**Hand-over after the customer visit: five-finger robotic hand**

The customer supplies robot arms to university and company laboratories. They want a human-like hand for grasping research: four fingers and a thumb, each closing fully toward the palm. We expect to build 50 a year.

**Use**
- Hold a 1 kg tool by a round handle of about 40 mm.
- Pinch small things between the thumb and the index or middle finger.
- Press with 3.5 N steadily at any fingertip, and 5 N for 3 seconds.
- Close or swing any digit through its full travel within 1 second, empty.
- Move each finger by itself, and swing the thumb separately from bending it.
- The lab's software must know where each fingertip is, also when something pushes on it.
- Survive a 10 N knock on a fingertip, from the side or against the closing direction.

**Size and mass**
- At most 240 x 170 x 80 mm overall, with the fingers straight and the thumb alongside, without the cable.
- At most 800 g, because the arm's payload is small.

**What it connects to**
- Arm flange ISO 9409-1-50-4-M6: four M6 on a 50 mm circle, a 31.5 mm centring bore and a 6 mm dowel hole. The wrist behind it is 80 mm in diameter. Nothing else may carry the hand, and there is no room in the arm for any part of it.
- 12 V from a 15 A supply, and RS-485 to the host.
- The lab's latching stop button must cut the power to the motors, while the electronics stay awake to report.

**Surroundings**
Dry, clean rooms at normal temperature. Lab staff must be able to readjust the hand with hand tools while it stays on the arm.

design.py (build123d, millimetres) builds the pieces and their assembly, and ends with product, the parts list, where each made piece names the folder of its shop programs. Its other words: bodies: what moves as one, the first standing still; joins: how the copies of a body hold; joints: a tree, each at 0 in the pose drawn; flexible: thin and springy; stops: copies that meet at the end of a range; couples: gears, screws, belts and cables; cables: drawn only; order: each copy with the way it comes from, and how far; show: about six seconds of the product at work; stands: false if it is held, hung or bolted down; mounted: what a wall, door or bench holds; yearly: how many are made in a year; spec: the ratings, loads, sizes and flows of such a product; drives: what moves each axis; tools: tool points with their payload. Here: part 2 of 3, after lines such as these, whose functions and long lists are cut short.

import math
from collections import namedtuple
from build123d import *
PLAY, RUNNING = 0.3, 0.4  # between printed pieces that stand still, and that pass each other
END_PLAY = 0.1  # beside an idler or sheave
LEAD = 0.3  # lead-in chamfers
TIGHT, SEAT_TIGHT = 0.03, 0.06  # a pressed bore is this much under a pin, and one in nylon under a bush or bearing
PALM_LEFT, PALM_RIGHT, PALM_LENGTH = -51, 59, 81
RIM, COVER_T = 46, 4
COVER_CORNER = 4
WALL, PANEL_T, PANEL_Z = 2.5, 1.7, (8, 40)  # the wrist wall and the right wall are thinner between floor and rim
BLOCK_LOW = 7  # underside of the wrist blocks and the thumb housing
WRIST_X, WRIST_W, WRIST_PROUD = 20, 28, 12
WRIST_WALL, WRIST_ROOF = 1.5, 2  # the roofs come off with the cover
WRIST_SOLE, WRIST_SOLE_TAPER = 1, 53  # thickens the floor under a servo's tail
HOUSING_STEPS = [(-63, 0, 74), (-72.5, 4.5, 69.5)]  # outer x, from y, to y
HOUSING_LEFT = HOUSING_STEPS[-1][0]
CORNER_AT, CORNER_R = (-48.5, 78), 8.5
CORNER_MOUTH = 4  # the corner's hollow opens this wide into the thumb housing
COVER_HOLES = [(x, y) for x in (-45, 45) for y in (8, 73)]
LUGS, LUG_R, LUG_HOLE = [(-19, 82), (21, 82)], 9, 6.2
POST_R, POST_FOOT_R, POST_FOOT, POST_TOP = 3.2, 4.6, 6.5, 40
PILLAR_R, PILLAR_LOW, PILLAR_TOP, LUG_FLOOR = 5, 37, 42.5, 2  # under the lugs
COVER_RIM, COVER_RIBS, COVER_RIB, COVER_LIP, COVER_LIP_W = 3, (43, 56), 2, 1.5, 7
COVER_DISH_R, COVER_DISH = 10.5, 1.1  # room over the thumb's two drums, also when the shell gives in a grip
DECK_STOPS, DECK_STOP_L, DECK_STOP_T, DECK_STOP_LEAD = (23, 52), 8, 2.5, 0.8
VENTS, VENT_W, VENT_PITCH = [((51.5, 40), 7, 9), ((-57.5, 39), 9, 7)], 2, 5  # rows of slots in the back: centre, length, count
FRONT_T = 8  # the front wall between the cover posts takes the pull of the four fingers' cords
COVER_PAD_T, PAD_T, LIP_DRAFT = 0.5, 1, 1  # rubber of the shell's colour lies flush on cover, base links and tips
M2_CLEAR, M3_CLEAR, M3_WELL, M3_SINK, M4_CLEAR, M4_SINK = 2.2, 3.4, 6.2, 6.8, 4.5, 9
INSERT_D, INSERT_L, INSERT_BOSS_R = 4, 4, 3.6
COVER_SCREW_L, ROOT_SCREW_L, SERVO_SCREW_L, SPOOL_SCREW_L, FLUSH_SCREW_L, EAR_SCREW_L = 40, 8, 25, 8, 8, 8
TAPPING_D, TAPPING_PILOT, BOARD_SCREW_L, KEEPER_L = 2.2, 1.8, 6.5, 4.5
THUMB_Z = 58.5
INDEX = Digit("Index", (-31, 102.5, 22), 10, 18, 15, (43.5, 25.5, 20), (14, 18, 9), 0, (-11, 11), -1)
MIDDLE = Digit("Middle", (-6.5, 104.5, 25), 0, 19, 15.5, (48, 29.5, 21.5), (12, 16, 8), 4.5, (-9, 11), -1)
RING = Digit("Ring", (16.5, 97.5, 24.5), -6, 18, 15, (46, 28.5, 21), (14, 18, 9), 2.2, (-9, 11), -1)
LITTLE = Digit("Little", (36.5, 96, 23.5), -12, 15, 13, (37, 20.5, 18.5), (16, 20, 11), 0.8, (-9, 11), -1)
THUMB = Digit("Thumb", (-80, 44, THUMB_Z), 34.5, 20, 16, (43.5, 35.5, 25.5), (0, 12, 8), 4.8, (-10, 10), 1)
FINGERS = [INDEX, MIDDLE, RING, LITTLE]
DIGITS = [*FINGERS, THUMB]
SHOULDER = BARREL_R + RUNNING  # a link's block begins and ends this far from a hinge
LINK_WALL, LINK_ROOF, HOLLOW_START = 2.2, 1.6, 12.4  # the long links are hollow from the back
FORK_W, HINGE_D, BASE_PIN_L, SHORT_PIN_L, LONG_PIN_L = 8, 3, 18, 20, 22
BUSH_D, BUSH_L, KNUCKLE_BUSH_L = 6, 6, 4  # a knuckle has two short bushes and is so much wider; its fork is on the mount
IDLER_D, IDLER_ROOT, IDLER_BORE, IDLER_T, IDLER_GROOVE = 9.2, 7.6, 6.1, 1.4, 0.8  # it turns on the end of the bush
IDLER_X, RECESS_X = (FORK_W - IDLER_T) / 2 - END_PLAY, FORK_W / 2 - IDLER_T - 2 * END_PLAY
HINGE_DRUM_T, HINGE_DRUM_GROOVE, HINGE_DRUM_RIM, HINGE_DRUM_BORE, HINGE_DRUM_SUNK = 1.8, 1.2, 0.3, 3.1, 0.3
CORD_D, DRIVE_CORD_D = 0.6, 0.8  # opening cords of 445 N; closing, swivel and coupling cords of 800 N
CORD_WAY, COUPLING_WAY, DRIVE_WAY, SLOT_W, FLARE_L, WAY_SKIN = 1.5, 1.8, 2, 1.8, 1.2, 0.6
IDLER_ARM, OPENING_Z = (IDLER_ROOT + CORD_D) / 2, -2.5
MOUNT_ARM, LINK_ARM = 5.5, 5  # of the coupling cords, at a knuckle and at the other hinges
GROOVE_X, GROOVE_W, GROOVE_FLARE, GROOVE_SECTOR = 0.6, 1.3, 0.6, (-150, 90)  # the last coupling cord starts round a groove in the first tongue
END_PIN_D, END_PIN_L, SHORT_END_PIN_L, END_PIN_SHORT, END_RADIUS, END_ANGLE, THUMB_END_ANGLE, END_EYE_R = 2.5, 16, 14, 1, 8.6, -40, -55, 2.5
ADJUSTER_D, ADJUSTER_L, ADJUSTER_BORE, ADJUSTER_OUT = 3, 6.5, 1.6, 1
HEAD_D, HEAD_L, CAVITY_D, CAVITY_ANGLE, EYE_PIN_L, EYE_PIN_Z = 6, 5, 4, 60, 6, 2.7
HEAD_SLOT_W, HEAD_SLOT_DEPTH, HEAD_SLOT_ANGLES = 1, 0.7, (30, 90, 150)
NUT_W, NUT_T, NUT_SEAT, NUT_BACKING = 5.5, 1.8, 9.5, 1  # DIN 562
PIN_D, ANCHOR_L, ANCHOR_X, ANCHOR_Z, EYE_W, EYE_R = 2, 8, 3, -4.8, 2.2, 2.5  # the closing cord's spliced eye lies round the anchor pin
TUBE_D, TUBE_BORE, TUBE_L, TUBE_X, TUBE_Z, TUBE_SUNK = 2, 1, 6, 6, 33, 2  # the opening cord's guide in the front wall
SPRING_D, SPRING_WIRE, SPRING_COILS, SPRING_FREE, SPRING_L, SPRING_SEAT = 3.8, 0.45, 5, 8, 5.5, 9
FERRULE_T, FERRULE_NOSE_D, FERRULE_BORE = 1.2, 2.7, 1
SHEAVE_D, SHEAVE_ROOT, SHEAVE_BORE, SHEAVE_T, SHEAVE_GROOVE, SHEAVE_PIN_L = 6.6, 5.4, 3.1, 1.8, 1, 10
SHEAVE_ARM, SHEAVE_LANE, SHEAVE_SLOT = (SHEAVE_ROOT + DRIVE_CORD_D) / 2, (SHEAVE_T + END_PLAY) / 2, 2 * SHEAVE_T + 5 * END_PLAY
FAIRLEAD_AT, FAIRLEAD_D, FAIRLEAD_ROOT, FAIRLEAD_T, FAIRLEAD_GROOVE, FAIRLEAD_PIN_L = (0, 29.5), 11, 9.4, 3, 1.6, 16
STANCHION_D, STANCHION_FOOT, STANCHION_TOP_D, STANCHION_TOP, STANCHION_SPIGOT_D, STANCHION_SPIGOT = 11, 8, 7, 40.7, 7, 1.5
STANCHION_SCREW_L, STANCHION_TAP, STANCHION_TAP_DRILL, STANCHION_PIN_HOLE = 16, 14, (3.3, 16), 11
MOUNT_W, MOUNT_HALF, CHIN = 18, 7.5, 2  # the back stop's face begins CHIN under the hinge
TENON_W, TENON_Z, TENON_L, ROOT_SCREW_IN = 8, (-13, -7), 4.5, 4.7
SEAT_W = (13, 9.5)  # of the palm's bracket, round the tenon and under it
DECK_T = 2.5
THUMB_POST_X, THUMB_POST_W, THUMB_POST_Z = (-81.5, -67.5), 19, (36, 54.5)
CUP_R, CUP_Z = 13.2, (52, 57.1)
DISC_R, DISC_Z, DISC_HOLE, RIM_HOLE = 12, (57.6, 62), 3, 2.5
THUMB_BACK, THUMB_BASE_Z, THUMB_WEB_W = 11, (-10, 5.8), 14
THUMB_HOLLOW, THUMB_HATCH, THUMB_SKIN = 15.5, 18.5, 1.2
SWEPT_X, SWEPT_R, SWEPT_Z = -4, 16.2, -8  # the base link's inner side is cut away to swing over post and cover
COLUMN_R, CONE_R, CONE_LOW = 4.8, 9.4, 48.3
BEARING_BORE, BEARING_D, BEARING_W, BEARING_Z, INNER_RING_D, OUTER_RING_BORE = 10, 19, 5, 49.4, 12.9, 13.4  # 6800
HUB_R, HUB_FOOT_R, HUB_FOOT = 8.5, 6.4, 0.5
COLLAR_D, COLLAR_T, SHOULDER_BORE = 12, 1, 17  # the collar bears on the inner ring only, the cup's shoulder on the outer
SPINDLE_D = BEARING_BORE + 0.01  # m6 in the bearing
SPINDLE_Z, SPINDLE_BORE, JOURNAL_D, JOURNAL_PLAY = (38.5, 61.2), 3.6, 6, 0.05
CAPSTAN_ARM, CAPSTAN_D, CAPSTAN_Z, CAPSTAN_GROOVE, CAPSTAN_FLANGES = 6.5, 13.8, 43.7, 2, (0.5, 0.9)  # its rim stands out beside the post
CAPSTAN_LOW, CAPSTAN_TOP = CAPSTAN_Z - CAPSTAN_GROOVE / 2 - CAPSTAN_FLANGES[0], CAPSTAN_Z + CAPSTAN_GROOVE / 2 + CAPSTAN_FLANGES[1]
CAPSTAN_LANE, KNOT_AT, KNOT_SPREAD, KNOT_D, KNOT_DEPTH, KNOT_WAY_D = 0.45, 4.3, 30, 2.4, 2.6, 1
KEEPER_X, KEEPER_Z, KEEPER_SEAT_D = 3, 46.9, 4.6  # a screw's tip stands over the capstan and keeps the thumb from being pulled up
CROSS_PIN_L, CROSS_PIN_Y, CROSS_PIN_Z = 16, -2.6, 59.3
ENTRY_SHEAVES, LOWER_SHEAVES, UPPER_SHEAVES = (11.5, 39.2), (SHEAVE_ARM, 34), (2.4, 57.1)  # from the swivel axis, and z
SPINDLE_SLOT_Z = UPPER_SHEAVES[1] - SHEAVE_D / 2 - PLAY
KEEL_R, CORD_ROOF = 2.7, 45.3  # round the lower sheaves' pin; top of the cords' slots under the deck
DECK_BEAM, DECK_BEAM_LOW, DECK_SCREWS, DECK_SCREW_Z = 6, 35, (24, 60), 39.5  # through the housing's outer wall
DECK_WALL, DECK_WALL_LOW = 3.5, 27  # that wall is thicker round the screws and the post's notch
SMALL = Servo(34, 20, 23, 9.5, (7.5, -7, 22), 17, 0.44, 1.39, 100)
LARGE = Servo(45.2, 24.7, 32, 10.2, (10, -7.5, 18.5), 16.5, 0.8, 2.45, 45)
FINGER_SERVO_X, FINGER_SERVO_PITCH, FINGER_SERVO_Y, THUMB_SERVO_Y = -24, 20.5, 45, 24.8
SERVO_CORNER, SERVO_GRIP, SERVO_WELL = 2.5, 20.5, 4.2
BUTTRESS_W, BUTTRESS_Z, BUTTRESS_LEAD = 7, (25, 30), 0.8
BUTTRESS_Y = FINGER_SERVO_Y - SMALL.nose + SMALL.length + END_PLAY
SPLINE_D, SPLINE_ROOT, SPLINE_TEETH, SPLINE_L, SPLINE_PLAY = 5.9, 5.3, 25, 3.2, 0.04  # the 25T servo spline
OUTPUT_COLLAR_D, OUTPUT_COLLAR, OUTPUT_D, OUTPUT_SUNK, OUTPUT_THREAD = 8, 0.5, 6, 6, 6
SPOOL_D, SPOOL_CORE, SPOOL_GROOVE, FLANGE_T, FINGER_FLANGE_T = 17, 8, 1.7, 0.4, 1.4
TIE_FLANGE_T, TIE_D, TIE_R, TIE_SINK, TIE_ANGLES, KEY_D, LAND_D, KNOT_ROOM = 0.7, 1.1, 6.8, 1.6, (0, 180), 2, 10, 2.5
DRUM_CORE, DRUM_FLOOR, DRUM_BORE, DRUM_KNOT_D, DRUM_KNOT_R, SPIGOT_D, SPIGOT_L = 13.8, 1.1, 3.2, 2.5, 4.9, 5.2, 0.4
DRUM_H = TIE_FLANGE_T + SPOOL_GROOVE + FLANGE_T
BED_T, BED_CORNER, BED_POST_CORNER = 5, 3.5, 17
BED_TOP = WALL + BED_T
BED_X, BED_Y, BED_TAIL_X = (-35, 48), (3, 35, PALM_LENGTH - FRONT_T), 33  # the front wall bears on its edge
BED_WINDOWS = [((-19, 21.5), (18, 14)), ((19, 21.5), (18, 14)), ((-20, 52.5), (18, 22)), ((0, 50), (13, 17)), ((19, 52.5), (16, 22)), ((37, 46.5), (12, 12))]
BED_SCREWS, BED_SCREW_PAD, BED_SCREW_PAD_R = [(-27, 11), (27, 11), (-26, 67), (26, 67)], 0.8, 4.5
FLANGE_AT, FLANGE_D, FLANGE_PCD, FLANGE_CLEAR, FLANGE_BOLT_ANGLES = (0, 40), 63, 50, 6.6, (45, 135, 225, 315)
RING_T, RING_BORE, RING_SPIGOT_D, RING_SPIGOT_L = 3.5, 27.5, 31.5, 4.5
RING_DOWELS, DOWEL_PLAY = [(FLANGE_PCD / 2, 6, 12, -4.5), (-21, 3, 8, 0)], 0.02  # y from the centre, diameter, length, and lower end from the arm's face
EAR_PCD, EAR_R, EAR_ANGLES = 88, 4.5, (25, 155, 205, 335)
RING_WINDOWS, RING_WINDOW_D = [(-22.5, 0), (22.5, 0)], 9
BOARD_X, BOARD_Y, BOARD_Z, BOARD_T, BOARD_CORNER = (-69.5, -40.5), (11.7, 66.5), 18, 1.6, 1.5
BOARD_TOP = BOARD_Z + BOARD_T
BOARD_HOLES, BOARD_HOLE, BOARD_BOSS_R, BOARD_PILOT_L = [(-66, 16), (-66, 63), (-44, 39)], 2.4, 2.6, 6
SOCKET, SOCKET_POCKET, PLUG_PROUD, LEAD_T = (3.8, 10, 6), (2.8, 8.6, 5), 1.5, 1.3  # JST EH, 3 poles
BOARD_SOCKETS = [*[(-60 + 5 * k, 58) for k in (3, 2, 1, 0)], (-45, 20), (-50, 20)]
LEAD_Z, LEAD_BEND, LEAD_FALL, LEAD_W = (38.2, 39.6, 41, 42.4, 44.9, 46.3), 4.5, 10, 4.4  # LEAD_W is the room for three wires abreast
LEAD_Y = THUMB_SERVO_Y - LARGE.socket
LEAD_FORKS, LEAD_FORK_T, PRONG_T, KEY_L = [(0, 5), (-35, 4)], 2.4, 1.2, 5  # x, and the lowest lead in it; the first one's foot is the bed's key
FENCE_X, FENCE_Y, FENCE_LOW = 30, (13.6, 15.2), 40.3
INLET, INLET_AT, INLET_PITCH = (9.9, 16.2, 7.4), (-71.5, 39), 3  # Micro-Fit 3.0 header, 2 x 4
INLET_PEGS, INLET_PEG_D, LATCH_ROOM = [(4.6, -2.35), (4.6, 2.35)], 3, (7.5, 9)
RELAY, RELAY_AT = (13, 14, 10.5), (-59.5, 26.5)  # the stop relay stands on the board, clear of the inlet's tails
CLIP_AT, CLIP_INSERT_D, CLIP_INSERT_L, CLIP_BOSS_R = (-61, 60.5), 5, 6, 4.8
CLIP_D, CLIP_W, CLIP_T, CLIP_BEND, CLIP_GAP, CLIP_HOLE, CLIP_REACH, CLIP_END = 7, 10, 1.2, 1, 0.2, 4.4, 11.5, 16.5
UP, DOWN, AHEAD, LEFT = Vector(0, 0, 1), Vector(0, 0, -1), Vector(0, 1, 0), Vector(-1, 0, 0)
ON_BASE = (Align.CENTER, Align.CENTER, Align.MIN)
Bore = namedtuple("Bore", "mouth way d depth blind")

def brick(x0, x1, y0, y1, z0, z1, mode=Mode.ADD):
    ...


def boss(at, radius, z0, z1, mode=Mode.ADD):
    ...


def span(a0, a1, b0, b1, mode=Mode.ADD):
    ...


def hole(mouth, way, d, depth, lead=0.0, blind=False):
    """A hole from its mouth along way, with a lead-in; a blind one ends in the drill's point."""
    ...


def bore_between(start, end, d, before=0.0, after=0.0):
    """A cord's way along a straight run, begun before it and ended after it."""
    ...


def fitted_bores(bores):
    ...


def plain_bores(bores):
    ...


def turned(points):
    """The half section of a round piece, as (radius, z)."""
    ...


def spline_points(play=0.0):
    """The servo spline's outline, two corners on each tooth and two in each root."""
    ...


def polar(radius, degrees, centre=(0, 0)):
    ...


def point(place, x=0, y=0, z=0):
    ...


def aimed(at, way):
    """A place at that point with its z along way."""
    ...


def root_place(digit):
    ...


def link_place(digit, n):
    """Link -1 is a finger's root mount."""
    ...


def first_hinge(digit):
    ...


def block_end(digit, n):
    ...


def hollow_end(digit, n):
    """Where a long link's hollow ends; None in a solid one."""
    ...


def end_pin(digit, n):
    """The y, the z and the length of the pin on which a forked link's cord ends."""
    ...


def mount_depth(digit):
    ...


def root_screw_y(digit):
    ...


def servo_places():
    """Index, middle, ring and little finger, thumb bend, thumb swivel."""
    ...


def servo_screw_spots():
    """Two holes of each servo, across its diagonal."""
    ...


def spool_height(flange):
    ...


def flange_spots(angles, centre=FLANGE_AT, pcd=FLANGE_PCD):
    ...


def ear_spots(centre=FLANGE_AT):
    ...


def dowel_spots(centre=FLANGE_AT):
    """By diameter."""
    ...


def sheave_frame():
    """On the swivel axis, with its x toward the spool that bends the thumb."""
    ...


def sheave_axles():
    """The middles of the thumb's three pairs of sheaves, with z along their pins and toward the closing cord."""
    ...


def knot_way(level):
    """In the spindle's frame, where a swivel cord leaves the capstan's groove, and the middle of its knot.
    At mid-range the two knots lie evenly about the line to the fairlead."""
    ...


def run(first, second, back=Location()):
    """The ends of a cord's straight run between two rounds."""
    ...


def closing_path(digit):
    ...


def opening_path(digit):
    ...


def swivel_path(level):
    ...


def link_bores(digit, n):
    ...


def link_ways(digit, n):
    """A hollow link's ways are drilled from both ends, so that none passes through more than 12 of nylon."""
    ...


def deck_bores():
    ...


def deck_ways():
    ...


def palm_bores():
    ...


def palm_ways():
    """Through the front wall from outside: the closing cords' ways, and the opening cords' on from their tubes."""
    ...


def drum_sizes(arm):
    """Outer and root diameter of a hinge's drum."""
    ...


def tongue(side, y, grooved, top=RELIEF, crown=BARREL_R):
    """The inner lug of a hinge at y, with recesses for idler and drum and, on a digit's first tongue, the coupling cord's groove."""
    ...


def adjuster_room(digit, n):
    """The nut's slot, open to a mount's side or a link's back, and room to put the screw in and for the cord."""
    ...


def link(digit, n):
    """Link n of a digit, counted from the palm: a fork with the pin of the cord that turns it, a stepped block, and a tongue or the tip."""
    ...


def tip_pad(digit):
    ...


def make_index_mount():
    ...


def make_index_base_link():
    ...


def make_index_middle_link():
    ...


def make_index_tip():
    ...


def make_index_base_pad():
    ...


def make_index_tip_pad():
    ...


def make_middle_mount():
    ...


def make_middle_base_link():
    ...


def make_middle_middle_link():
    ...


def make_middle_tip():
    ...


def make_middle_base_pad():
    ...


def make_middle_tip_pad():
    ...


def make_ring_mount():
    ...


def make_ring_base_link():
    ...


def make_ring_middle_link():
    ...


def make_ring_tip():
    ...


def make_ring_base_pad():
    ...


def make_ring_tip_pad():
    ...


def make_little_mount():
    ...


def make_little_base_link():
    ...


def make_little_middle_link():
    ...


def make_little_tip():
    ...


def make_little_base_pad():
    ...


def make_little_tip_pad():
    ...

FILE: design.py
def make_thumb_base_link():
    """The swivel disc and the thumb's first block in one."""
    (low, top), end, far, half = THUMB_BASE_Z, block_end(THUMB, 0), hollow_end(THUMB, 0), THUMB.width / 2
    under, over, hub, roof, post = [z - THUMB_Z for z in (*DISC_Z, BEARING_Z + BEARING_W, SPINDLE_Z[1], THUMB_POST_Z[1] + RUNNING)]
    pin_y, pin_z, pin_room = UPPER_SHEAVES[0], UPPER_SHEAVES[1] - THUMB_Z, HINGE_D / 2 + END_PLAY
    with BuildPart() as part:
        brick(-half, half, THUMB_BACK, end, low, top)
        boss((0, 0), CUP_R + RUNNING, low, under, Mode.SUBTRACT)
        with BuildSketch(Plane.XY.offset(low)):
            Circle(SWEPT_R)
            span(SWEPT_X, half, 0, end, Mode.INTERSECT)
        extrude(amount=post - low, mode=Mode.SUBTRACT)
        brick(SWEPT_X, half, 0, end, low, SWEPT_Z, Mode.SUBTRACT)
        boss((0, 0), DISC_R, under, over)
        brick(-THUMB_WEB_W / 2, THUMB_WEB_W / 2, 0, THUMB_BACK, under, over)
        # the hub stands on the inner ring, and the ends of the sheaves' pin key it to the spindle
        boss((0, 0), HUB_R, hub + HUB_FOOT, under)
        boss((0, 0), HUB_FOOT_R, hub, under)
        hole((0, 0, hub), UP, SPINDLE_D, roof - hub, LEAD)
        brick(-SHEAVE_PIN_L / 2 - PLAY, SHEAVE_PIN_L / 2 + PLAY, pin_y - pin_room, pin_y + pin_room, hub, pin_z + pin_room, Mode.SUBTRACT)
        hole((0, 0, over), DOWN, DISC_HOLE, over - roof)
        hole((0, -DISC_R, (under + over) / 2), AHEAD, RIM_HOLE, DISC_R)
        # room for the sheaves, the cords' way from them, and a hatch underneath to thread them and reach the adjuster
        brick(-SHEAVE_SLOT / 2, SHEAVE_SLOT / 2, 0, pin_y + SHEAVE_D / 2 + RUNNING, hub, roof, Mode.SUBTRACT)
        brick(-SHEAVE_SLOT / 2, SHEAVE_SLOT / 2, 0, THUMB_HOLLOW, under, roof, Mode.SUBTRACT)
        brick(-FORK_W / 2, FORK_W / 2, THUMB_HOLLOW, far, OPENING_Z, top - THUMB_SKIN, Mode.SUBTRACT)
        brick(LINK_WALL - half, half - LINK_WALL, THUMB_HATCH, far, low, top - LINK_WALL, Mode.SUBTRACT)
        tongue(THUMB.side, THUMB.lengths[0], True, top, top)
        adjuster_room(THUMB, 0)
        plain_bores([*link_ways(THUMB, 0), bore_between(*run(*closing_path(THUMB)[3:5], link_place(THUMB, 0).inverse()), GROOVE_W)])
        fitted_bores(link_bores(THUMB, 0))
    return part.part


def make_thumb_middle_link():
    return link(THUMB, 1)


def make_thumb_tip():
    return link(THUMB, 2)


def make_thumb_tip_pad():
    return tip_pad(THUMB)


# Palm, cover and thumb deck


def ring_outline(more=0.0):
    with BuildSketch() as outline:
        Circle(FLANGE_D / 2 + more)
        for angle in EAR_ANGLES[:2]:
            SlotCenterToCenter(EAR_PCD, 2 * (EAR_R + more), angle)
    return outline.sketch


def lead_fork(lead_z):
    """A bracket on the wrist wall, seen along the leads; the lowest of them lies at lead_z."""
    near, far, top = LEAD_Y - LEAD_W / 2, LEAD_Y + LEAD_W / 2, RIM + COVER_T - WALL - PLAY
    arm = RIM - COVER_LIP - PLAY
    with BuildSketch(Plane.YZ) as fork:
        with BuildLine():
            Polyline((PANEL_T, arm - far), (far + PRONG_T, arm - 2 * PRONG_T), (far + PRONG_T, top), (near - PRONG_T, top), (near - PRONG_T, arm), (PANEL_T, arm), close=True)
        make_face()
        span(near, far, lead_z - LEAD_T / 2 - END_PLAY, top, Mode.SUBTRACT)
    return fork.sketch


def buttress():
    """On the front wall, seen along it; its slope leads the servo down past it."""
    wall, (low, top) = PALM_LENGTH - FRONT_T, BUTTRESS_Z
    with BuildSketch(Plane.YZ) as side:
        with BuildLine():
            Polyline((wall, low), (wall, top), (BUTTRESS_Y + BUTTRESS_LEAD, top), (BUTTRESS_Y, top - BUTTRESS_LEAD), (BUTTRESS_Y, low), close=True)
        make_face()
    return side.sketch


def make_palm():
    inner_front, deck_low, thumb_y = PALM_LENGTH - WALL, RIM - DECK_T, THUMB.root[1]
    with BuildPart() as part:
        brick(PALM_LEFT, PALM_RIGHT, 0, PALM_LENGTH, 0, RIM)
        boss(CORNER_AT, CORNER_R, BLOCK_LOW, RIM)
        for x, y0, y1 in HOUSING_STEPS:
            brick(x, PALM_LEFT, y0, y1, BLOCK_LOW, RIM)
        for x in (-WRIST_X, WRIST_X):
            brick(x - WRIST_W / 2, x + WRIST_W / 2, -WRIST_PROUD, 0, BLOCK_LOW, RIM - WRIST_ROOF)
            with BuildSketch(Plane.XY.offset(BLOCK_LOW)):
                span(x - WRIST_W / 2, x + WRIST_W / 2, -WRIST_PROUD, WALL)
            extrude(amount=-WRIST_SOLE, taper=WRIST_SOLE_TAPER)

        # the rooms inside, and the seat of the thumb deck
        brick(PALM_LEFT + WALL, PALM_RIGHT - WALL, WALL, inner_front, WALL, RIM, Mode.SUBTRACT)
        brick(PALM_LEFT + WALL, PALM_RIGHT - PANEL_T, PANEL_T, PALM_LENGTH - FRONT_T, *PANEL_Z, Mode.SUBTRACT)
        boss(CORNER_AT, CORNER_R - WALL, BLOCK_LOW + WALL, PANEL_Z[1], Mode.SUBTRACT)
        brick(CORNER_AT[0] - CORNER_MOUTH, CORNER_AT[0], HOUSING_STEPS[0][2] - WALL, CORNER_AT[1], BLOCK_LOW + WALL, PANEL_Z[1], Mode.SUBTRACT)
        for x, y0, y1 in HOUSING_STEPS:
            brick(x + WALL, PALM_LEFT + WALL, y0 + WALL, y1 - WALL, BLOCK_LOW + WALL, RIM, Mode.SUBTRACT)
            brick(x, PALM_LEFT, y0, y1, deck_low, RIM, Mode.SUBTRACT)
        for x in (-WRIST_X, WRIST_X):
            brick(x - LARGE.width / 2 - PLAY, x + LARGE.width / 2 + PLAY, WRIST_WALL - WRIST_PROUD, WALL, BED_TOP, RIM, Mode.SUBTRACT)
        brick(HOUSING_LEFT, HOUSING_LEFT + DECK_WALL, *HOUSING_STEPS[-1][1:], DECK_WALL_LOW, deck_low)
        notch = THUMB_POST_W / 2 + PLAY
        brick(HOUSING_LEFT, HOUSING_LEFT + DECK_WALL, thumb_y - notch, thumb_y + notch, THUMB_POST_Z[0] - PLAY, RIM, Mode.SUBTRACT)
        for y in DECK_SCREWS:
            hole((HOUSING_LEFT, y, DECK_SCREW_Z), (1, 0, 0), M3_CLEAR, DECK_WALL, (M3_SINK - M3_CLEAR) / 2)

        # posts for the cover screws with room for the cover's bosses, the thick front wall between them with its buttresses, and pillars under the cover's lugs
        for x, y in COVER_HOLES:
            boss((x, y), POST_R, WALL, POST_TOP)
            boss((x, y), POST_FOOT_R, WALL, POST_FOOT)
            brick(x - WALL / 2, x + WALL / 2, y, PANEL_T if y < PALM_LENGTH / 2 else inner_front, WALL, POST_TOP - 1)
            boss((x, y), INSERT_BOSS_R + PLAY, POST_TOP, RIM, Mode.SUBTRACT)
        brick(COVER_HOLES[0][0], COVER_HOLES[-1][0], PALM_LENGTH - FRONT_T, PALM_LENGTH, WALL, POST_TOP - 1)
        for _, place in servo_places()[:len(FINGERS)]:
            extrude(buttress().moved(Pos(place.position.X, 0, 0)), BUTTRESS_W / 2, both=True)
        for at in LUGS:
            boss(at, PILLAR_R, PILLAR_LOW, PILLAR_TOP)
            boss(at, PILLAR_R + PLAY, PILLAR_TOP, RIM, Mode.SUBTRACT)
            hole((*at, PILLAR_TOP), DOWN, INSERT_D, INSERT_L + 0.5, LEAD)

        # a seat, a mortise and two cord holes for each finger
        for digit in FINGERS:
            place, depth, height = root_place(digit), mount_depth(digit), digit.root[2]
            with Locations(place):
                for width, low in zip(SEAT_W, (TENON_Z[0] - WALL, -height)):
                    brick(-width / 2, width / 2, -depth - TENON_L + 1, -SHOULDER, low, -MOUNT_HALF - PLAY)
                brick(-TENON_W / 2 - PLAY, TENON_W / 2 + PLAY, -depth - TENON_L - PLAY, 0, TENON_Z[0], TENON_Z[1] + PLAY, Mode.SUBTRACT)
            screw = point(place, 0, root_screw_y(digit), -height)
            hole(screw, UP, M3_CLEAR, height + TENON_Z[0])
            hole(screw, UP, M3_WELL, height + TENON_Z[0] + INSERT_L - ROOT_SCREW_L)
        plain_bores(palm_ways())
        fitted_bores(palm_bores())

        # the bed's key, and the forks of the thumb servos' leads
        brick(-LEAD_FORK_T / 2, LEAD_FORK_T / 2, PANEL_T, WALL + KEY_L, WALL, POST_TOP)
        for x, lowest in LEAD_FORKS:
            extrude(lead_fork(LEAD_Z[lowest]).moved(Pos(x, 0, 0)), LEAD_FORK_T / 2, both=True)

        # bosses of board and cable clip, the inlet's window with a notch for its latch, and the holes in the back
        for x, y in BOARD_HOLES:
            boss((x, y), BOARD_BOSS_R, WALL if x > PALM_LEFT else BLOCK_LOW + WALL, BOARD_Z)
            hole((x, y, BOARD_Z), DOWN, TAPPING_PILOT, BOARD_PILOT_L, LEAD)
        boss(CLIP_AT, CLIP_BOSS_R, BLOCK_LOW, BLOCK_LOW + CLIP_INSERT_L)
        hole((*CLIP_AT, BLOCK_LOW), UP, CLIP_INSERT_D, CLIP_INSERT_L, LEAD)
        window, sill, (latch_l, latch_w) = INLET[1] / 2 + LEAD, BOARD_Z - INLET[2] - LEAD, LATCH_ROOM
        brick(HOUSING_LEFT, HOUSING_LEFT + WALL, INLET_AT[1] - window, INLET_AT[1] + window, sill, BOARD_Z + LEAD, Mode.SUBTRACT)
        brick(HOUSING_LEFT, HOUSING_LEFT + latch_l, INLET_AT[1] - latch_w / 2, INLET_AT[1] + latch_w / 2, BLOCK_LOW, sill, Mode.SUBTRACT)
        for at in COVER_HOLES:
            hole((*at, 0), UP, M3_CLEAR, POST_TOP)
            hole((*at, 0), UP, M3_WELL, POST_TOP + INSERT_L - COVER_SCREW_L)
        for at in BED_SCREWS:
            boss(at, BED_SCREW_PAD_R, -BED_SCREW_PAD, 0)
            hole((*at, -BED_SCREW_PAD), UP, M3_CLEAR, BED_SCREW_PAD + WALL, (M3_SINK - M3_CLEAR) / 2)
        extrude(ring_outline(PLAY).moved(Pos(*FLANGE_AT, WALL - RING_T)), RING_T, mode=Mode.SUBTRACT)
        with BuildSketch():
            for centre, length, count in VENTS:
                with Locations(centre), GridLocations(0, VENT_PITCH, 1, count):
                    SlotOverall(length, VENT_W)
        extrude(amount=BLOCK_LOW + WALL, mode=Mode.SUBTRACT)
    return part.part


def cover_outline():
    with BuildSketch() as outline:
        span(PALM_LEFT, PALM_RIGHT, 0, PALM_LENGTH)
        fillet(outline.vertices().group_by(Axis.X)[0].sort_by(Axis.Y)[-1], COVER_CORNER)
        with Locations(*LUGS):
            Circle(LUG_R)
    return outline.sketch


def deck_stop():
    """A ledge of the cover, seen along the deck's tongue; its slope pushes the deck home as the cover goes on."""
    face, low, skin = PALM_LEFT + WALL - PLAY, RIM - DECK_T, RIM + COVER_T - WALL
    with BuildSketch(Plane.XZ) as ledge:
        with BuildLine():
            Polyline((face, skin), (face, low + DECK_STOP_LEAD), (face + DECK_STOP_LEAD, low), (face + DECK_STOP_T, low), (face + DECK_STOP_T, skin), close=True)
        make_face()
    return ledge.sketch


def make_cover():
    top, skin = RIM + COVER_T - COVER_PAD_T, RIM + COVER_T - WALL
    left, right = PALM_LEFT + COVER_RIM, PALM_RIGHT - COVER_RIM
    with BuildPart() as part:
        extrude(cover_outline().moved(Pos(0, 0, RIM)), top - RIM)
        for x in (-WRIST_X, WRIST_X):
            brick(x - WRIST_W / 2, x + WRIST_W / 2, -WRIST_PROUD, -PLAY, RIM - WRIST_ROOF, RIM)
            brick(x - LARGE.width / 2, x + LARGE.width / 2, -PLAY, COVER_RIM, RIM - WRIST_ROOF, RIM)

        # the underside: a hollow with ribs, locating lips, the deck's ledges, bosses and the leads' fence; it keeps the fairlead's sheaves on their pin
        brick(left, right, COVER_RIM, PALM_LENGTH - COVER_RIM, RIM, skin, Mode.SUBTRACT)
        for x in (-WRIST_X, WRIST_X):
            boss((x, THUMB_SERVO_Y), COVER_DISH_R, skin, skin + COVER_DISH, Mode.SUBTRACT)
        for y in COVER_RIBS:
            brick(left, right, y - COVER_RIB / 2, y + COVER_RIB / 2, skin - COVER_RIB, skin)
        edge = PALM_RIGHT - WALL - PLAY
        brick(edge - COVER_LIP, edge, COVER_RIBS[0] / 2, COVER_RIBS[1], RIM - COVER_LIP, skin)
        for y, way in ((WALL + PLAY, 1), (PALM_LENGTH - WALL - PLAY, -1)):
            brick(-COVER_LIP_W / 2, COVER_LIP_W / 2, y, y + way * COVER_LIP, RIM - COVER_LIP, skin)
        for y in DECK_STOPS:
            extrude(deck_stop().moved(Pos(0, y, 0)), DECK_STOP_L / 2, both=True)
        brick(-FENCE_X, FENCE_X, *FENCE_Y, FENCE_LOW, skin + COVER_DISH)
        for at in COVER_HOLES:
            boss(at, INSERT_BOSS_R, POST_TOP, skin)
            hole((*at, POST_TOP), UP, INSERT_D, INSERT_L + 0.5, LEAD)
            hole((*at, top), DOWN, M3_CLEAR, top - POST_TOP)
        for at in LUGS:
            boss(at, PILLAR_R, PILLAR_TOP, skin)
            hole((*at, top), DOWN, LUG_HOLE, top - PILLAR_TOP - LUG_FLOOR)
            hole((*at, top), DOWN, M3_CLEAR, top - PILLAR_TOP)
    return part.part


def make_cover_pad():
    with BuildPart() as part:
        extrude(cover_outline(), COVER_PAD_T)
        for spots, d in ((COVER_HOLES, M3_CLEAR), (LUGS, LUG_HOLE)):
            with Locations(*spots):
                Cylinder(d / 2, COVER_PAD_T, align=ON_BASE, mode=Mode.SUBTRACT)
    return part.part

def make_thumb_deck():
    """The thumb housing's lid, with the post and the cup in which the swivel turns."""
    x, y, _ = THUMB.root
    low, wall, foot, floor = RIM - DECK_T, HOUSING_LEFT + DECK_WALL, THUMB_POST_Z[0], CAPSTAN_LOW - RUNNING
    lower, sheave_room = sheave_axles()[1], SHEAVE_D + 2 * RUNNING
    with BuildPart() as part:
        cup = [(0, foot), (COLUMN_R, foot), (COLUMN_R, CONE_LOW), (CONE_R, CONE_LOW), (CUP_R, CUP_Z[0]), (CUP_R, CUP_Z[1]), (0, CUP_Z[1])]
        revolve(turned(cup).moved(Pos(x, y)), Axis((x, y, 0), UP))
        brick(*THUMB_POST_X, y - THUMB_POST_W / 2, y + THUMB_POST_W / 2, *THUMB_POST_Z)
        for outer, y0, y1 in HOUSING_STEPS:
            brick(outer, PALM_LEFT - PLAY, y0, y1 - PLAY, low, RIM)
        # a tongue under the cover's edge, a beam from the post to the screws, and a keel for the lower sheaves
        brick(PALM_LEFT - PLAY, PALM_LEFT + WALL - 2 * PLAY, WALL + PLAY, HOUSING_STEPS[0][2] - WALL - PLAY, low, RIM)
        brick(wall, wall + DECK_BEAM, DECK_SCREWS[0] - INSERT_BOSS_R, DECK_SCREWS[1] + INSERT_BOSS_R, DECK_BEAM_LOW, low)
        for screw_y in DECK_SCREWS:
            hole((wall, screw_y, DECK_SCREW_Z), (1, 0, 0), INSERT_D, DECK_BEAM, LEAD)
        with Locations(lower):
            Cylinder(KEEL_R, SHEAVE_PIN_L)
            brick(-KEEL_R, KEEL_R, -KEEL_R, 0, -SHEAVE_PIN_L / 2, SHEAVE_PIN_L / 2)
        # bearing seat, the capstan's chamber, the journal of the spindle's tail and the keeper screw's hole
        hole((x, y, CUP_Z[1]), DOWN, BEARING_D - SEAT_TIGHT, CUP_Z[1] - BEARING_Z, LEAD)
        hole((x, y, BEARING_Z), DOWN, SHOULDER_BORE, PLAY)
        hole((x, y, BEARING_Z), DOWN, CAPSTAN_D + 2 * RUNNING, BEARING_Z - floor)
        hole((x, y, floor), DOWN, JOURNAL_D, floor - SPINDLE_Z[0] + PLAY)
        hole((x, y, floor), DOWN, SPINDLE_BORE + 2 * PLAY, floor - LOWER_SHEAVES[1])
        keeper = (x + KEEPER_X, y + THUMB_POST_W / 2, KEEPER_Z)
        hole(keeper, -AHEAD, TAPPING_PILOT, KEEPER_L, LEAD)
        hole(keeper, AHEAD, KEEPER_SEAT_D, CUP_R)
        # the sheaves' pockets, and slots for the three cords that pass close under the lid
        with Locations(lower):
            Cylinder(sheave_room / 2, SHEAVE_SLOT, mode=Mode.SUBTRACT)
        with Locations(sheave_frame()):
            for near, roof in ((LOWER_SHEAVES[0], LOWER_SHEAVES[1] + sheave_room / 2), (2 * SHEAVE_ARM, low)):
                brick(near, ENTRY_SHEAVES[0] + 2 * SHEAVE_D, -SHEAVE_SLOT / 2, SHEAVE_SLOT / 2, LOWER_SHEAVES[1], roof, Mode.SUBTRACT)
        for start, end in (run(*swivel_path(0)[1:]), run(*swivel_path(1)[1:]), run(*opening_path(THUMB)[:2])):
            with Locations(Plane((end.X, end.Y, 0), x_dir=(start.X - end.X, start.Y - end.Y, 0), z_dir=UP)):
                brick(0, (start - end).length, -SLOT_W / 2, SLOT_W / 2, min(start.Z, end.Z) - SLOT_W / 2, CORD_ROOF, Mode.SUBTRACT)
        fitted_bores(deck_bores())
        plain_bores(deck_ways())
    return part.part


# Machined pieces


def bed_outline():
    (left, right), (back, waist, front), slot = BED_X, BED_Y, LEAD_FORK_T / 2 + PLAY
    with BuildSketch() as outline:
        span(left, right, waist, front)
        fillet(outline.vertices().group_by(Axis.Y)[-1].sort_by(Axis.X)[-1], BED_POST_CORNER)
        span(-BED_TAIL_X, BED_TAIL_X, back, waist)
        add(ring_outline().moved(Pos(*FLANGE_AT)))
        span(-slot, slot, back, LEAD_Y + LEAD_W / 2 + PRONG_T + PLAY, Mode.SUBTRACT)
    return outline.sketch


def bed_taps():
    return {2: [(p.X, p.Y) for p in servo_screw_spots()], 3: BED_SCREWS, 4: ear_spots()}


def make_servo_bed():
    with BuildPart() as part:
        extrude(bed_outline(), BED_T)
        with BuildSketch():
            for centre, size in BED_WINDOWS:
                with Locations(centre):
                    RectangleRounded(*size, BED_CORNER)
        extrude(amount=BED_T, mode=Mode.SUBTRACT)
        for d, spots in bed_taps().items():
            with Locations(*spots):
                Cylinder(d / 2, BED_T, align=ON_BASE, mode=Mode.SUBTRACT)
        for d, at in dowel_spots().items():
            hole((*at, 0), UP, d + DOWEL_PLAY, BED_T, LEAD)
        hole((*FAIRLEAD_AT, 0), UP, M4_CLEAR, BED_T, (M4_SINK - M4_CLEAR) / 2)
        hole((*FAIRLEAD_AT, BED_T), DOWN, STANCHION_SPIGOT_D + END_PLAY, STANCHION_SPIGOT + END_PLAY)
    return part.part


def make_arm_ring():
    """It lies in the back of the hand, under the bed; its face to the arm is z = 0."""
    with BuildPart() as part:
        extrude(ring_outline(), RING_T)
        boss((0, 0), RING_SPIGOT_D / 2, -RING_SPIGOT_L, 0)
        chamfer(part.edges().group_by(Axis.Z)[0], LEAD)
        hole((0, 0, RING_T), DOWN, RING_BORE, RING_T + RING_SPIGOT_L)
        dowels = [(d, [at]) for d, at in dowel_spots((0, 0)).items()]
        for d, spots in ((FLANGE_CLEAR, flange_spots(FLANGE_BOLT_ANGLES, (0, 0))), (M4_CLEAR, ear_spots((0, 0))), (RING_WINDOW_D, RING_WINDOWS), *dowels):
            for at in spots:
                hole((*at, 0), UP, d, RING_T, LEAD)
    return part.part


def stanchion_profile():
    """The fairlead post's outside from its spigot upward, as (radius, z); it stands on the bed at z = 0."""
    spigot, foot = STANCHION_SPIGOT_D / 2, STANCHION_D / 2
    return [(spigot - LEAD, -STANCHION_SPIGOT), (spigot, LEAD - STANCHION_SPIGOT), (spigot, 0), (foot, 0), (foot, STANCHION_FOOT),
            (STANCHION_TOP_D / 2, STANCHION_TOP - BED_TOP)]


def make_fairlead_post():
    top = STANCHION_TOP - BED_TOP
    with BuildPart() as part:
        revolve(turned([(0, -STANCHION_SPIGOT), *stanchion_profile(), (0, top)]), Axis.Z)
        hole((0, 0, -STANCHION_SPIGOT), UP, 4, STANCHION_TAP)
        hole((0, 0, -STANCHION_SPIGOT), UP, *STANCHION_TAP_DRILL, blind=True)
        hole((0, 0, top), DOWN, HINGE_D, STANCHION_PIN_HOLE, LEAD, blind=True)
    return part.part


def reel(outer, root, low, groove, high):
    """The outside of a wheel with one groove between flanges low and high thick, from z = 0 upward, as (radius, z)."""
    return [(outer / 2, 0), (outer / 2, low), (root / 2, low), (root / 2, low + groove), (outer / 2, low + groove), (outer / 2, low + groove + high)]


def key_depth(flange):
    """The pin key's hole passes the plain flange, and its drill's point countersinks the tie hole from inside the groove."""
    return flange + SPOOL_GROOVE - (KEY_D - TIE_SINK) / 2 / math.tan(math.radians(59))


def tie_holes(flange, plain_z, tie_z):
    """Either pair takes the cord's end; plain_z and tie_z are the two flanges' outer faces."""
    way = UP if tie_z > plain_z else DOWN
    for at in [polar(TIE_R, angle) for angle in TIE_ANGLES]:
        hole((*at, plain_z), way, KEY_D, key_depth(flange), blind=True)
        hole((*at, tie_z), -way, TIE_D, TIE_FLANGE_T, (TIE_SINK - TIE_D) / 2)


def spool_body(flange):
    top = spool_height(flange)
    with BuildPart() as part:
        revolve(turned([(0, 0), *reel(SPOOL_D, SPOOL_CORE, flange, SPOOL_GROOVE, TIE_FLANGE_T), (LAND_D / 2, top - KNOT_ROOM), (LAND_D / 2, top), (0, top)]), Axis.Z)
        with BuildSketch():
            Polygon(*spline_points(SPLINE_PLAY), align=None)
        extrude(amount=top, mode=Mode.SUBTRACT)
        tie_holes(flange, 0, top - KNOT_ROOM)
    return part.part


def make_spool():
    """A finger's; its thick lower flange lifts the cord clear of the servo's case."""
    return spool_body(FINGER_FLANGE_T)


def make_thumb_spool():
    return spool_body(FLANGE_T)


def drum_section(core, low):
    """Its spigot centres it in the spool's bore, and the screw's head lies in its well."""
    return turned([(DRUM_BORE / 2, -SPIGOT_L), (SPIGOT_D / 2, -SPIGOT_L), (SPIGOT_D / 2, 0), *reel(SPOOL_D, core, low, SPOOL_GROOVE, DRUM_H - SPOOL_GROOVE - low),
                   (M3_WELL / 2, DRUM_H), (M3_WELL / 2, DRUM_FLOOR), (DRUM_BORE / 2, DRUM_FLOOR)])


def make_opening_drum():
    with BuildPart() as part:
        revolve(drum_section(DRUM_CORE, (DRUM_H - SPOOL_GROOVE) / 2), Axis.Z)
        # the cord's knot lies in one of the pin key's two holes
        for x in (-DRUM_KNOT_R, DRUM_KNOT_R):
            hole((x, 0, 0), UP, DRUM_KNOT_D, DRUM_H)
        hole((SPOOL_D / 2, 0, DRUM_H / 2), LEFT, TIE_D, SPOOL_D / 2 - DRUM_KNOT_R)
    return part.part


def make_swivel_drum():
    with BuildPart() as part:
        revolve(drum_section(SPOOL_CORE, TIE_FLANGE_T), Axis.Z)
        tie_holes(FLANGE_T, DRUM_H, 0)
    return part.part


def spindle_profile():
    """The spindle's outside from its tail upward, as (radius, z)."""
    (low, top), tail, seat = SPINDLE_Z, (JOURNAL_D - JOURNAL_PLAY) / 2, SPINDLE_D / 2
    capstan = [(r, CAPSTAN_LOW + z) for r, z in reel(CAPSTAN_D, 2 * CAPSTAN_ARM - DRIVE_CORD_D, CAPSTAN_FLANGES[0], CAPSTAN_GROOVE, CAPSTAN_FLANGES[1])]
    neck = [(BEARING_BORE / 2, CAPSTAN_TOP), (BEARING_BORE / 2, BEARING_Z - COLLAR_T), (COLLAR_D / 2, BEARING_Z - COLLAR_T)]
    return [(tail - LEAD, low), (tail, low + LEAD), (tail, CAPSTAN_LOW), *capstan, *neck,
            (COLLAR_D / 2, BEARING_Z), (seat, BEARING_Z), (seat, top - LEAD), (seat - LEAD, top)]


def spindle_holes():
    """For the cross pin and the sheaves' pin; then the pockets of the swivel cords' knots, and the ways to them."""
    pins = [Bore((SPINDLE_D / 2, y, z), (-1, 0, 0), d, SPINDLE_D, False) for y, z, d in ((CROSS_PIN_Y, CROSS_PIN_Z, PIN_D), (*UPPER_SHEAVES, HINGE_D))]
    ways = [knot_way(level) for level in (0, 1)]
    return [*pins, *[Bore((knot.X, knot.Y, CAPSTAN_LOW), (0, 0, 1), KNOT_D, KNOT_DEPTH, True) for _, knot in ways],
            *[bore_between(*ends, KNOT_WAY_D, KNOT_WAY_D) for ends in ways]]


def make_thumb_spindle():
    with BuildPart() as part:
        revolve(turned([(SPINDLE_BORE / 2, SPINDLE_Z[0]), *spindle_profile(), (SPINDLE_BORE / 2, SPINDLE_Z[1])]), Axis.Z)
        brick(-SHEAVE_SLOT / 2, SHEAVE_SLOT / 2, -BEARING_BORE, BEARING_BORE, SPINDLE_SLOT_Z, SPINDLE_Z[1], Mode.SUBTRACT)
        plain_bores(spindle_holes())
    return part.part


def funnel_length():
    return (CAVITY_D - ADJUSTER_BORE) / 2 / math.tan(math.radians(CAVITY_ANGLE / 2))


def make_adjuster():
    """The underside of its head is z = 0. A funnel leads the eye's two legs into the bore; a blade turns it by its slots, from the end or the side."""
    shank, head = ADJUSTER_D / 2, HEAD_D / 2
    with BuildPart() as part:
        revolve(turned([(ADJUSTER_BORE / 2, -ADJUSTER_L), (shank - LEAD, -ADJUSTER_L), (shank, LEAD - ADJUSTER_L), (shank, 0), (head, 0), (head, HEAD_L),
                        (CAVITY_D / 2, HEAD_L), (CAVITY_D / 2, funnel_length()), (ADJUSTER_BORE / 2, 0)]), Axis.Z)
        hole((head, 0, EYE_PIN_Z), LEFT, PIN_D - TIGHT, HEAD_D)
        with BuildSketch(Plane.XY.offset(HEAD_L)):
            for angle in HEAD_SLOT_ANGLES:
                Rectangle(2 * HEAD_D, HEAD_SLOT_W, rotation=angle)
        extrude(amount=-HEAD_SLOT_DEPTH, mode=Mode.SUBTRACT)
    return part.part


def ring(outer, bore, height):
    with BuildPart() as part:
        Cylinder(outer / 2, height, align=ON_BASE)
        Cylinder(bore / 2, height, align=ON_BASE, mode=Mode.SUBTRACT)
    return part.part


def wheel(outer, root, bore, width, groove):
    flange = (width - groove) / 2
    with BuildPart() as part:
        revolve(turned([(bore / 2, 0), *reel(outer, root, flange, groove, flange), (bore / 2, width)]), Axis.Z)
    return part.part


def make_idler():
    """The opening cord's sheave and the hinge's thrust washer in one."""
    return wheel(IDLER_D, IDLER_ROOT, IDLER_BORE, IDLER_T, IDLER_GROOVE)


def make_sheave():
    return wheel(SHEAVE_D, SHEAVE_ROOT, SHEAVE_BORE, SHEAVE_T, SHEAVE_GROOVE)


def make_fairlead_sheave():
    return wheel(FAIRLEAD_D, FAIRLEAD_ROOT, SHEAVE_BORE, FAIRLEAD_T, FAIRLEAD_GROOVE)


def make_hinge_drum():
    """The coupling cord's drum and the hinge's other thrust washer in one."""
    return wheel(*drum_sizes(LINK_ARM), HINGE_DRUM_BORE, HINGE_DRUM_T, HINGE_DRUM_GROOVE)


def make_knuckle_drum():
    return wheel(*drum_sizes(MOUNT_ARM), HINGE_DRUM_BORE, HINGE_DRUM_T, HINGE_DRUM_GROOVE)


def make_cord_spring():
    return ring(SPRING_D, SPRING_D - 2 * SPRING_WIRE, SPRING_L)


def make_ferrule():
    with BuildPart() as part:
        Cylinder(SPRING_D / 2, FERRULE_T, align=ON_BASE)
        boss((0, 0), FERRULE_NOSE_D / 2, -FERRULE_T, 0)
        hole((0, 0, FERRULE_T), DOWN, FERRULE_BORE, 2 * FERRULE_T)
    return part.part


def make_controller_board():
    with BuildPart() as part:
        with BuildSketch() as outline:
            span(*BOARD_X, *BOARD_Y)
            fillet(outline.vertices(), BOARD_CORNER)
            with Locations(*BOARD_HOLES):
                Circle(BOARD_HOLE / 2, mode=Mode.SUBTRACT)
            with Locations(INLET_AT), Locations(*INLET_PEGS):
                Circle(INLET_PEG_D / 2, mode=Mode.SUBTRACT)
        extrude(amount=BOARD_T)
    return part.part


# Bought pieces


def socket_pocket(y, top):
    """The keyed pocket of a three-pole socket."""
    w, length, depth = SOCKET_POCKET
    brick(-w / 2, w / 2, y - length / 2, y + length / 2, top - depth, top, Mode.SUBTRACT)
    brick(0, SOCKET[0] / 2, y - 1, y + 1, top - depth, top, Mode.SUBTRACT)


def servo_case(servo):
    across, near, far = servo.holes
    with BuildPart() as part:
        with BuildSketch():
            with Locations((0, servo.length / 2 - servo.nose)):
                RectangleRounded(servo.width, servo.length, SERVO_CORNER)
        extrude(amount=servo.height)
        chamfer(part.edges().filter_by(Plane.XY), LEAD)
        hole((0, 0, servo.height), DOWN, OUTPUT_D + 0.1, OUTPUT_SUNK)
        hole((0, 0, servo.height), DOWN, OUTPUT_COLLAR_D + 1, PLAY)
        for at in [(x, y, servo.height) for x in (-across, across) for y in (near, far)]:
            hole(at, DOWN, M2_CLEAR, servo.height)
            hole(at, DOWN, SERVO_WELL, servo.height - SERVO_GRIP)
        socket_pocket(servo.socket, servo.height)
    return part.part


def make_finger_servo_case():
    return servo_case(SMALL)


def make_thumb_servo_case():
    return servo_case(LARGE)


def make_servo_output():
    """The splined output; the spool seats at z = 0."""
    with BuildPart() as part:
        with BuildSketch():
            Polygon(*spline_points(), align=None)
        extrude(amount=SPLINE_L)
        boss((0, 0), OUTPUT_COLLAR_D / 2, -OUTPUT_COLLAR, 0)
        boss((0, 0), OUTPUT_D / 2, -OUTPUT_COLLAR - OUTPUT_SUNK, 0)
        hole((0, 0, SPLINE_L), DOWN, 3, OUTPUT_THREAD)
    return part.part


def make_servo_socket():
    with BuildPart() as part:
        Box(*SOCKET, align=ON_BASE)
        socket_pocket(0, SOCKET[2])
    return part.part


def make_servo_plug():
    """It seats on the socket's rim at z = 0."""
    w, length, depth = SOCKET_POCKET
    with BuildPart() as part:
        Box(SOCKET[0], SOCKET[1] - 0.5, PLUG_PROUD, align=ON_BASE)
        brick(-(w + TIGHT) / 2, (w + TIGHT) / 2, -length / 2, length / 2, PLAY - depth, 0)
        brick(0, SOCKET[0] / 2, -1, 1, PLAY - depth, 0)
    return part.part


def make_inlet_socket():
    """Its mouth is at x = 0 and looks to -x."""
    depth, width, height = INLET
    with BuildPart() as part:
        Box(depth, width, height, align=(Align.MIN, Align.CENTER, Align.MIN))
        brick(1, 2.4, -0.7, 0.7, height, height + 1.4)  # catch for the plug's latch
        for at in INLET_PEGS:
            boss(at, INLET_PEG_D / 2 - TIGHT, -2 * BOARD_T, 0)
        with BuildSketch(Plane.YZ.shift_origin((0, 0, height / 2))):
            with GridLocations(INLET_PITCH, INLET_PITCH, 4, 2):
                Rectangle(INLET_PITCH - 0.4, INLET_PITCH - 0.4)
        extrude(amount=depth - 3, mode=Mode.SUBTRACT)
    return part.part


def make_stop_relay():
    with BuildPart() as part:
        Box(*RELAY, align=ON_BASE)
    return part.part


def dowel(d, length):
    with BuildPart() as part:
        Cylinder(d / 2, length, align=ON_BASE)
        chamfer(part.edges().filter_by(GeomType.CIRCLE), d / 10)
    return part.part


def bush(length):
    with BuildPart() as part:
        add(ring(BUSH_D, HINGE_D, length))
        chamfer(part.edges().filter_by(GeomType.CIRCLE), 0.2)
    return part.part


def threaded_insert(d, outer, length):
    with BuildPart() as part:
        boss((0, 0), outer / 2, -length, 0)
        hole((0, 0, 0), DOWN, d, length)
    return part.part


def make_adjuster_nut():
    with BuildPart() as part:
        Box(NUT_W, NUT_W, NUT_T, align=ON_BASE)
        hole((0, 0, 0), UP, ADJUSTER_D, NUT_T)
    return part.part


def make_cable_clip():
    """Its screw stands on the origin, and the cable runs along y."""
    loop, bend, upper = (CLIP_D + CLIP_T) / 2, CLIP_BEND + CLIP_T / 2, 1.5 * CLIP_T + CLIP_GAP
    centre, end = loop + CLIP_T / 2, CLIP_END - CLIP_REACH
    fall = math.degrees(math.asin((centre - upper - bend) / (loop + bend)))
    knee = polar(loop + bend, fall)[0] - CLIP_REACH
    with BuildPart() as part:
        with BuildLine(Plane.XZ) as band:
            Line((end, CLIP_T / 2), (-CLIP_REACH, CLIP_T / 2))
            CenterArc((-CLIP_REACH, centre), loop, -90, -270 - fall)
            CenterArc((knee, upper + bend), bend, 180 - fall, 90 + fall)
            Line((knee, upper), (end, upper))
        with BuildSketch(Plane((end, 0, CLIP_T / 2), x_dir=AHEAD, z_dir=LEFT)):
            Rectangle(CLIP_W, CLIP_T)
        sweep(path=band.line)
        fillet(part.edges().filter_by(Axis.Z).group_by(Axis.X)[-1], 0.4 * CLIP_W)
        hole((0, 0, 0), UP, CLIP_HOLE, CLIP_D)
    return part.part


def screw(d, length, head, key):
    """A screw from its head's half section, with a hexagon socket of that key."""
    top = max(z for _, z in head)
    with BuildPart() as part:
        revolve(turned([(0, -length), (0.38 * d, -length), (d / 2, 0.12 * d - length), *head, (0, top)]), Axis.Z)
        with BuildSketch(Plane.XY.offset(top)):
            RegularPolygon(key / 2, 6, major_radius=False)
        extrude(amount=-0.4 * d, mode=Mode.SUBTRACT)
    return part.part


def cap_screw(d, length):
    head, key = {2: (3.8, 1.5), 3: (5.5, 2.5)}[d]
    return screw(d, length, [(d / 2, 0), (head / 2, 0), (head / 2, 0.9 * d), (head / 2 - 0.08 * d, d)], key)


def button_screw(d, length):
    head, key = {3: (5.7, 2), 4: (7.6, 2.5), 6: (10.5, 4)}[d]
    high = 0.55 * d
    return screw(d, length, [(d / 2, 0), (head / 2, 0), (head / 2, 0.15 * high), (0.45 * head, 0.4 * high), (0.22 * head, high)], key)


def countersunk_screw(d, length):
    return screw(d, length, [(d / 2, -0.62 * d), (1.12 * d, 0)], {3: 2, 4: 2.5}[d])


def tapping_screw(length):
    return screw(TAPPING_D, length, [(1.1, 0), (2.1, 0), (2.1, 1.06), (1.4, 1.83)], 1.5)


# Places of the small parts

LINK_NAMES = ("base link", "middle link", "tip")
HINGE_NAMES = ("base", "middle", "end")
HINGES = [(digit, n) for digit in DIGITS for n in range(first_hinge(digit), 3)]
FORKS = [(digit, n) for digit, n in HINGES if n > 0]  # the links that a cord ends in
LONG_ENDS, SHORT_ENDS = [[fork for fork in FORKS if end_pin(*fork)[2] == length] for length in (END_PIN_L, SHORT_END_PIN_L)]
STARTS = [(digit, n - 2) for digit, n in HINGES if n > first_hinge(digit)]  # and those that a coupling cord starts in
ACROSS = Rot(0, 90, 0)  # lays a round piece along a hinge


def hinge_axis(digit, n, across, y=0, z=0):
    """A place on or beside a hinge's axis, across toward the coupling cords' side, with its z pointing there."""
    return link_place(digit, n) * Pos(digit.side * across, y, z) * Rot(0, 90 * digit.side, 0)


def hinge_pin_length(digit, n):
    return digit.pin[1] - digit.pin[0] if n else BASE_PIN_L


def hinge_pin_places(length):
    return [link_place(d, n) * ACROSS * Pos(0, 0, d.pin[0] if n else -length / 2) for d, n in HINGES if hinge_pin_length(d, n) == length]


def end_pin_place(digit, n):
    y, z, length = end_pin(digit, n)
    return hinge_axis(digit, n, END_PIN_SHORT - length / 2, y, z)


def sheave_places():
    return [axle * Pos(0, 0, lane * SHEAVE_LANE - SHEAVE_T / 2) for axle in sheave_axles() for lane in (1, -1)]


def spring_place(digit, along=0):
    return link_place(digit, 2) * Pos(-digit.side * IDLER_X, SPRING_SEAT + along, OPENING_Z) * Rot(-90, 0, 0)


def root_screw_place(digit, z):
    return root_place(digit) * Pos(0, root_screw_y(digit), z) * Rot(180, 0, 0)


def deck_screw_places(inward):
    return [aimed((HOUSING_LEFT + inward, y, DECK_SCREW_Z), LEFT) for y in DECK_SCREWS]


def plug_places():
    """For each servo, the plug in it and the plug on the board."""
    return [(place * Pos(0, servo.socket, servo.height), Pos(*at, BOARD_TOP + SOCKET[2])) for (servo, place), at in zip(servo_places(), BOARD_SOCKETS)]


if __name__ == "__main__":
    spool, thumb_spool, opening_drum, output = make_spool(), make_thumb_spool(), make_opening_drum(), make_servo_output()
    idler, sheave, fairlead_sheave, hinge_drum, knuckle_drum = make_idler(), make_sheave(), make_fairlead_sheave(), make_hinge_drum(), make_knuckle_drum()
    small_case, large_case, socket, plug = make_finger_servo_case(), make_thumb_servo_case(), make_servo_socket(), make_servo_plug()
    spring, ferrule, adjuster, adjuster_nut = make_cord_spring(), make_ferrule(), make_adjuster(), make_adjuster_nut()
    insert, clip_insert = threaded_insert(3, INSERT_D, INSERT_L), threaded_insert(4, CLIP_INSERT_D, CLIP_INSERT_L)
    hinge_bush, knuckle_bush, tube = bush(BUSH_L), bush(KNUCKLE_BUSH_L), ring(TUBE_D, TUBE_BORE, TUBE_L)
    anchor_pin, cross_pin, eye_pin = [dowel(PIN_D, length) for length in (ANCHOR_L, CROSS_PIN_L, EYE_PIN_L)]
    long_end_pin, short_end_pin = [dowel(END_PIN_D, length) for length in (END_PIN_L, SHORT_END_PIN_L)]
    base_pin, long_pin, short_pin, sheave_pin, fairlead_pin = [
        dowel(HINGE_D, length) for length in (BASE_PIN_L, LONG_PIN_L, SHORT_PIN_L, SHEAVE_PIN_L, FAIRLEAD_PIN_L)]
    arm_face = Pos(0, 0, WALL - RING_T)
    arm_dowel, ring_dowel = [dowel(d, length) for _, d, length, _ in RING_DOWELS]
    arm_dowel_place, ring_dowel_place = [arm_face * Pos(*dowel_spots()[d], low) for _, d, _, low in RING_DOWELS]
    cover_screw, root_screw, servo_screw = cap_screw(3, COVER_SCREW_L), cap_screw(3, ROOT_SCREW_L), cap_screw(2, SERVO_SCREW_L)
    lug_screw, spool_screw, ear_screw = button_screw(3, 6), button_screw(3, SPOOL_SCREW_L), button_screw(4, EAR_SCREW_L)
    flush_screw, post_screw = countersunk_screw(3, FLUSH_SCREW_L), countersunk_screw(4, STANCHION_SCREW_L)
    board_screw, keeper_screw = tapping_screw(BOARD_SCREW_L), tapping_screw(KEEPER_L)
    swivel = Pos(THUMB.root[0], THUMB.root[1], 0) * Rot(0, 0, THUMB.splay)
    upside_down = Rot(180, 0, 0)
    assembly = Compound(children=[
        Location() * make_palm(),  # Palm-1
        Location() * make_cover(),  # Cover-1
        Pos(0, 0, RIM + COVER_T - COVER_PAD_T) * make_cover_pad(),  # Cover pad-1
        Location() * make_thumb_deck(),  # Thumb deck-1
        root_place(INDEX) * make_index_mount(),  # Index mount-1
        link_place(INDEX, 0) * make_index_base_link(),  # Index base link-1
        link_place(INDEX, 0) * make_index_base_pad(),  # Index base pad-1
        link_place(INDEX, 1) * make_index_middle_link(),  # Index middle link-1
        link_place(INDEX, 2) * make_index_tip(),  # Index tip-1
        link_place(INDEX, 2) * make_index_tip_pad(),  # Index tip pad-1
        root_place(MIDDLE) * make_middle_mount(),  # Middle mount-1
        link_place(MIDDLE, 0) * make_middle_base_link(),  # Middle base link-1
        link_place(MIDDLE, 0) * make_middle_base_pad(),  # Middle base pad-1
        link_place(MIDDLE, 1) * make_middle_middle_link(),  # Middle middle link-1
        link_place(MIDDLE, 2) * make_middle_tip(),  # Middle tip-1
        link_place(MIDDLE, 2) * make_middle_tip_pad(),  # Middle tip pad-1
        root_place(RING) * make_ring_mount(),  # Ring mount-1
        link_place(RING, 0) * make_ring_base_link(),  # Ring base link-1
        link_place(RING, 0) * make_ring_base_pad(),  # Ring base pad-1
        link_place(RING, 1) * make_ring_middle_link(),  # Ring middle link-1
        link_place(RING, 2) * make_ring_tip(),  # Ring tip-1
        link_place(RING, 2) * make_ring_tip_pad(),  # Ring tip pad-1
        root_place(LITTLE) * make_little_mount(),  # Little mount-1
        link_place(LITTLE, 0) * make_little_base_link(),  # Little base link-1
        link_place(LITTLE, 0) * make_little_base_pad(),  # Little base pad-1
        link_place(LITTLE, 1) * make_little_middle_link(),  # Little middle link-1
        link_place(LITTLE, 2) * make_little_tip(),  # Little tip-1
        link_place(LITTLE, 2) * make_little_tip_pad(),  # Little tip pad-1
        link_place(THUMB, 0) * make_thumb_base_link(),  # Thumb base link-1
        link_place(THUMB, 1) * make_thumb_middle_link(),  # Thumb middle link-1

        link_place(THUMB, 2) * make_thumb_tip(),  # Thumb tip-1
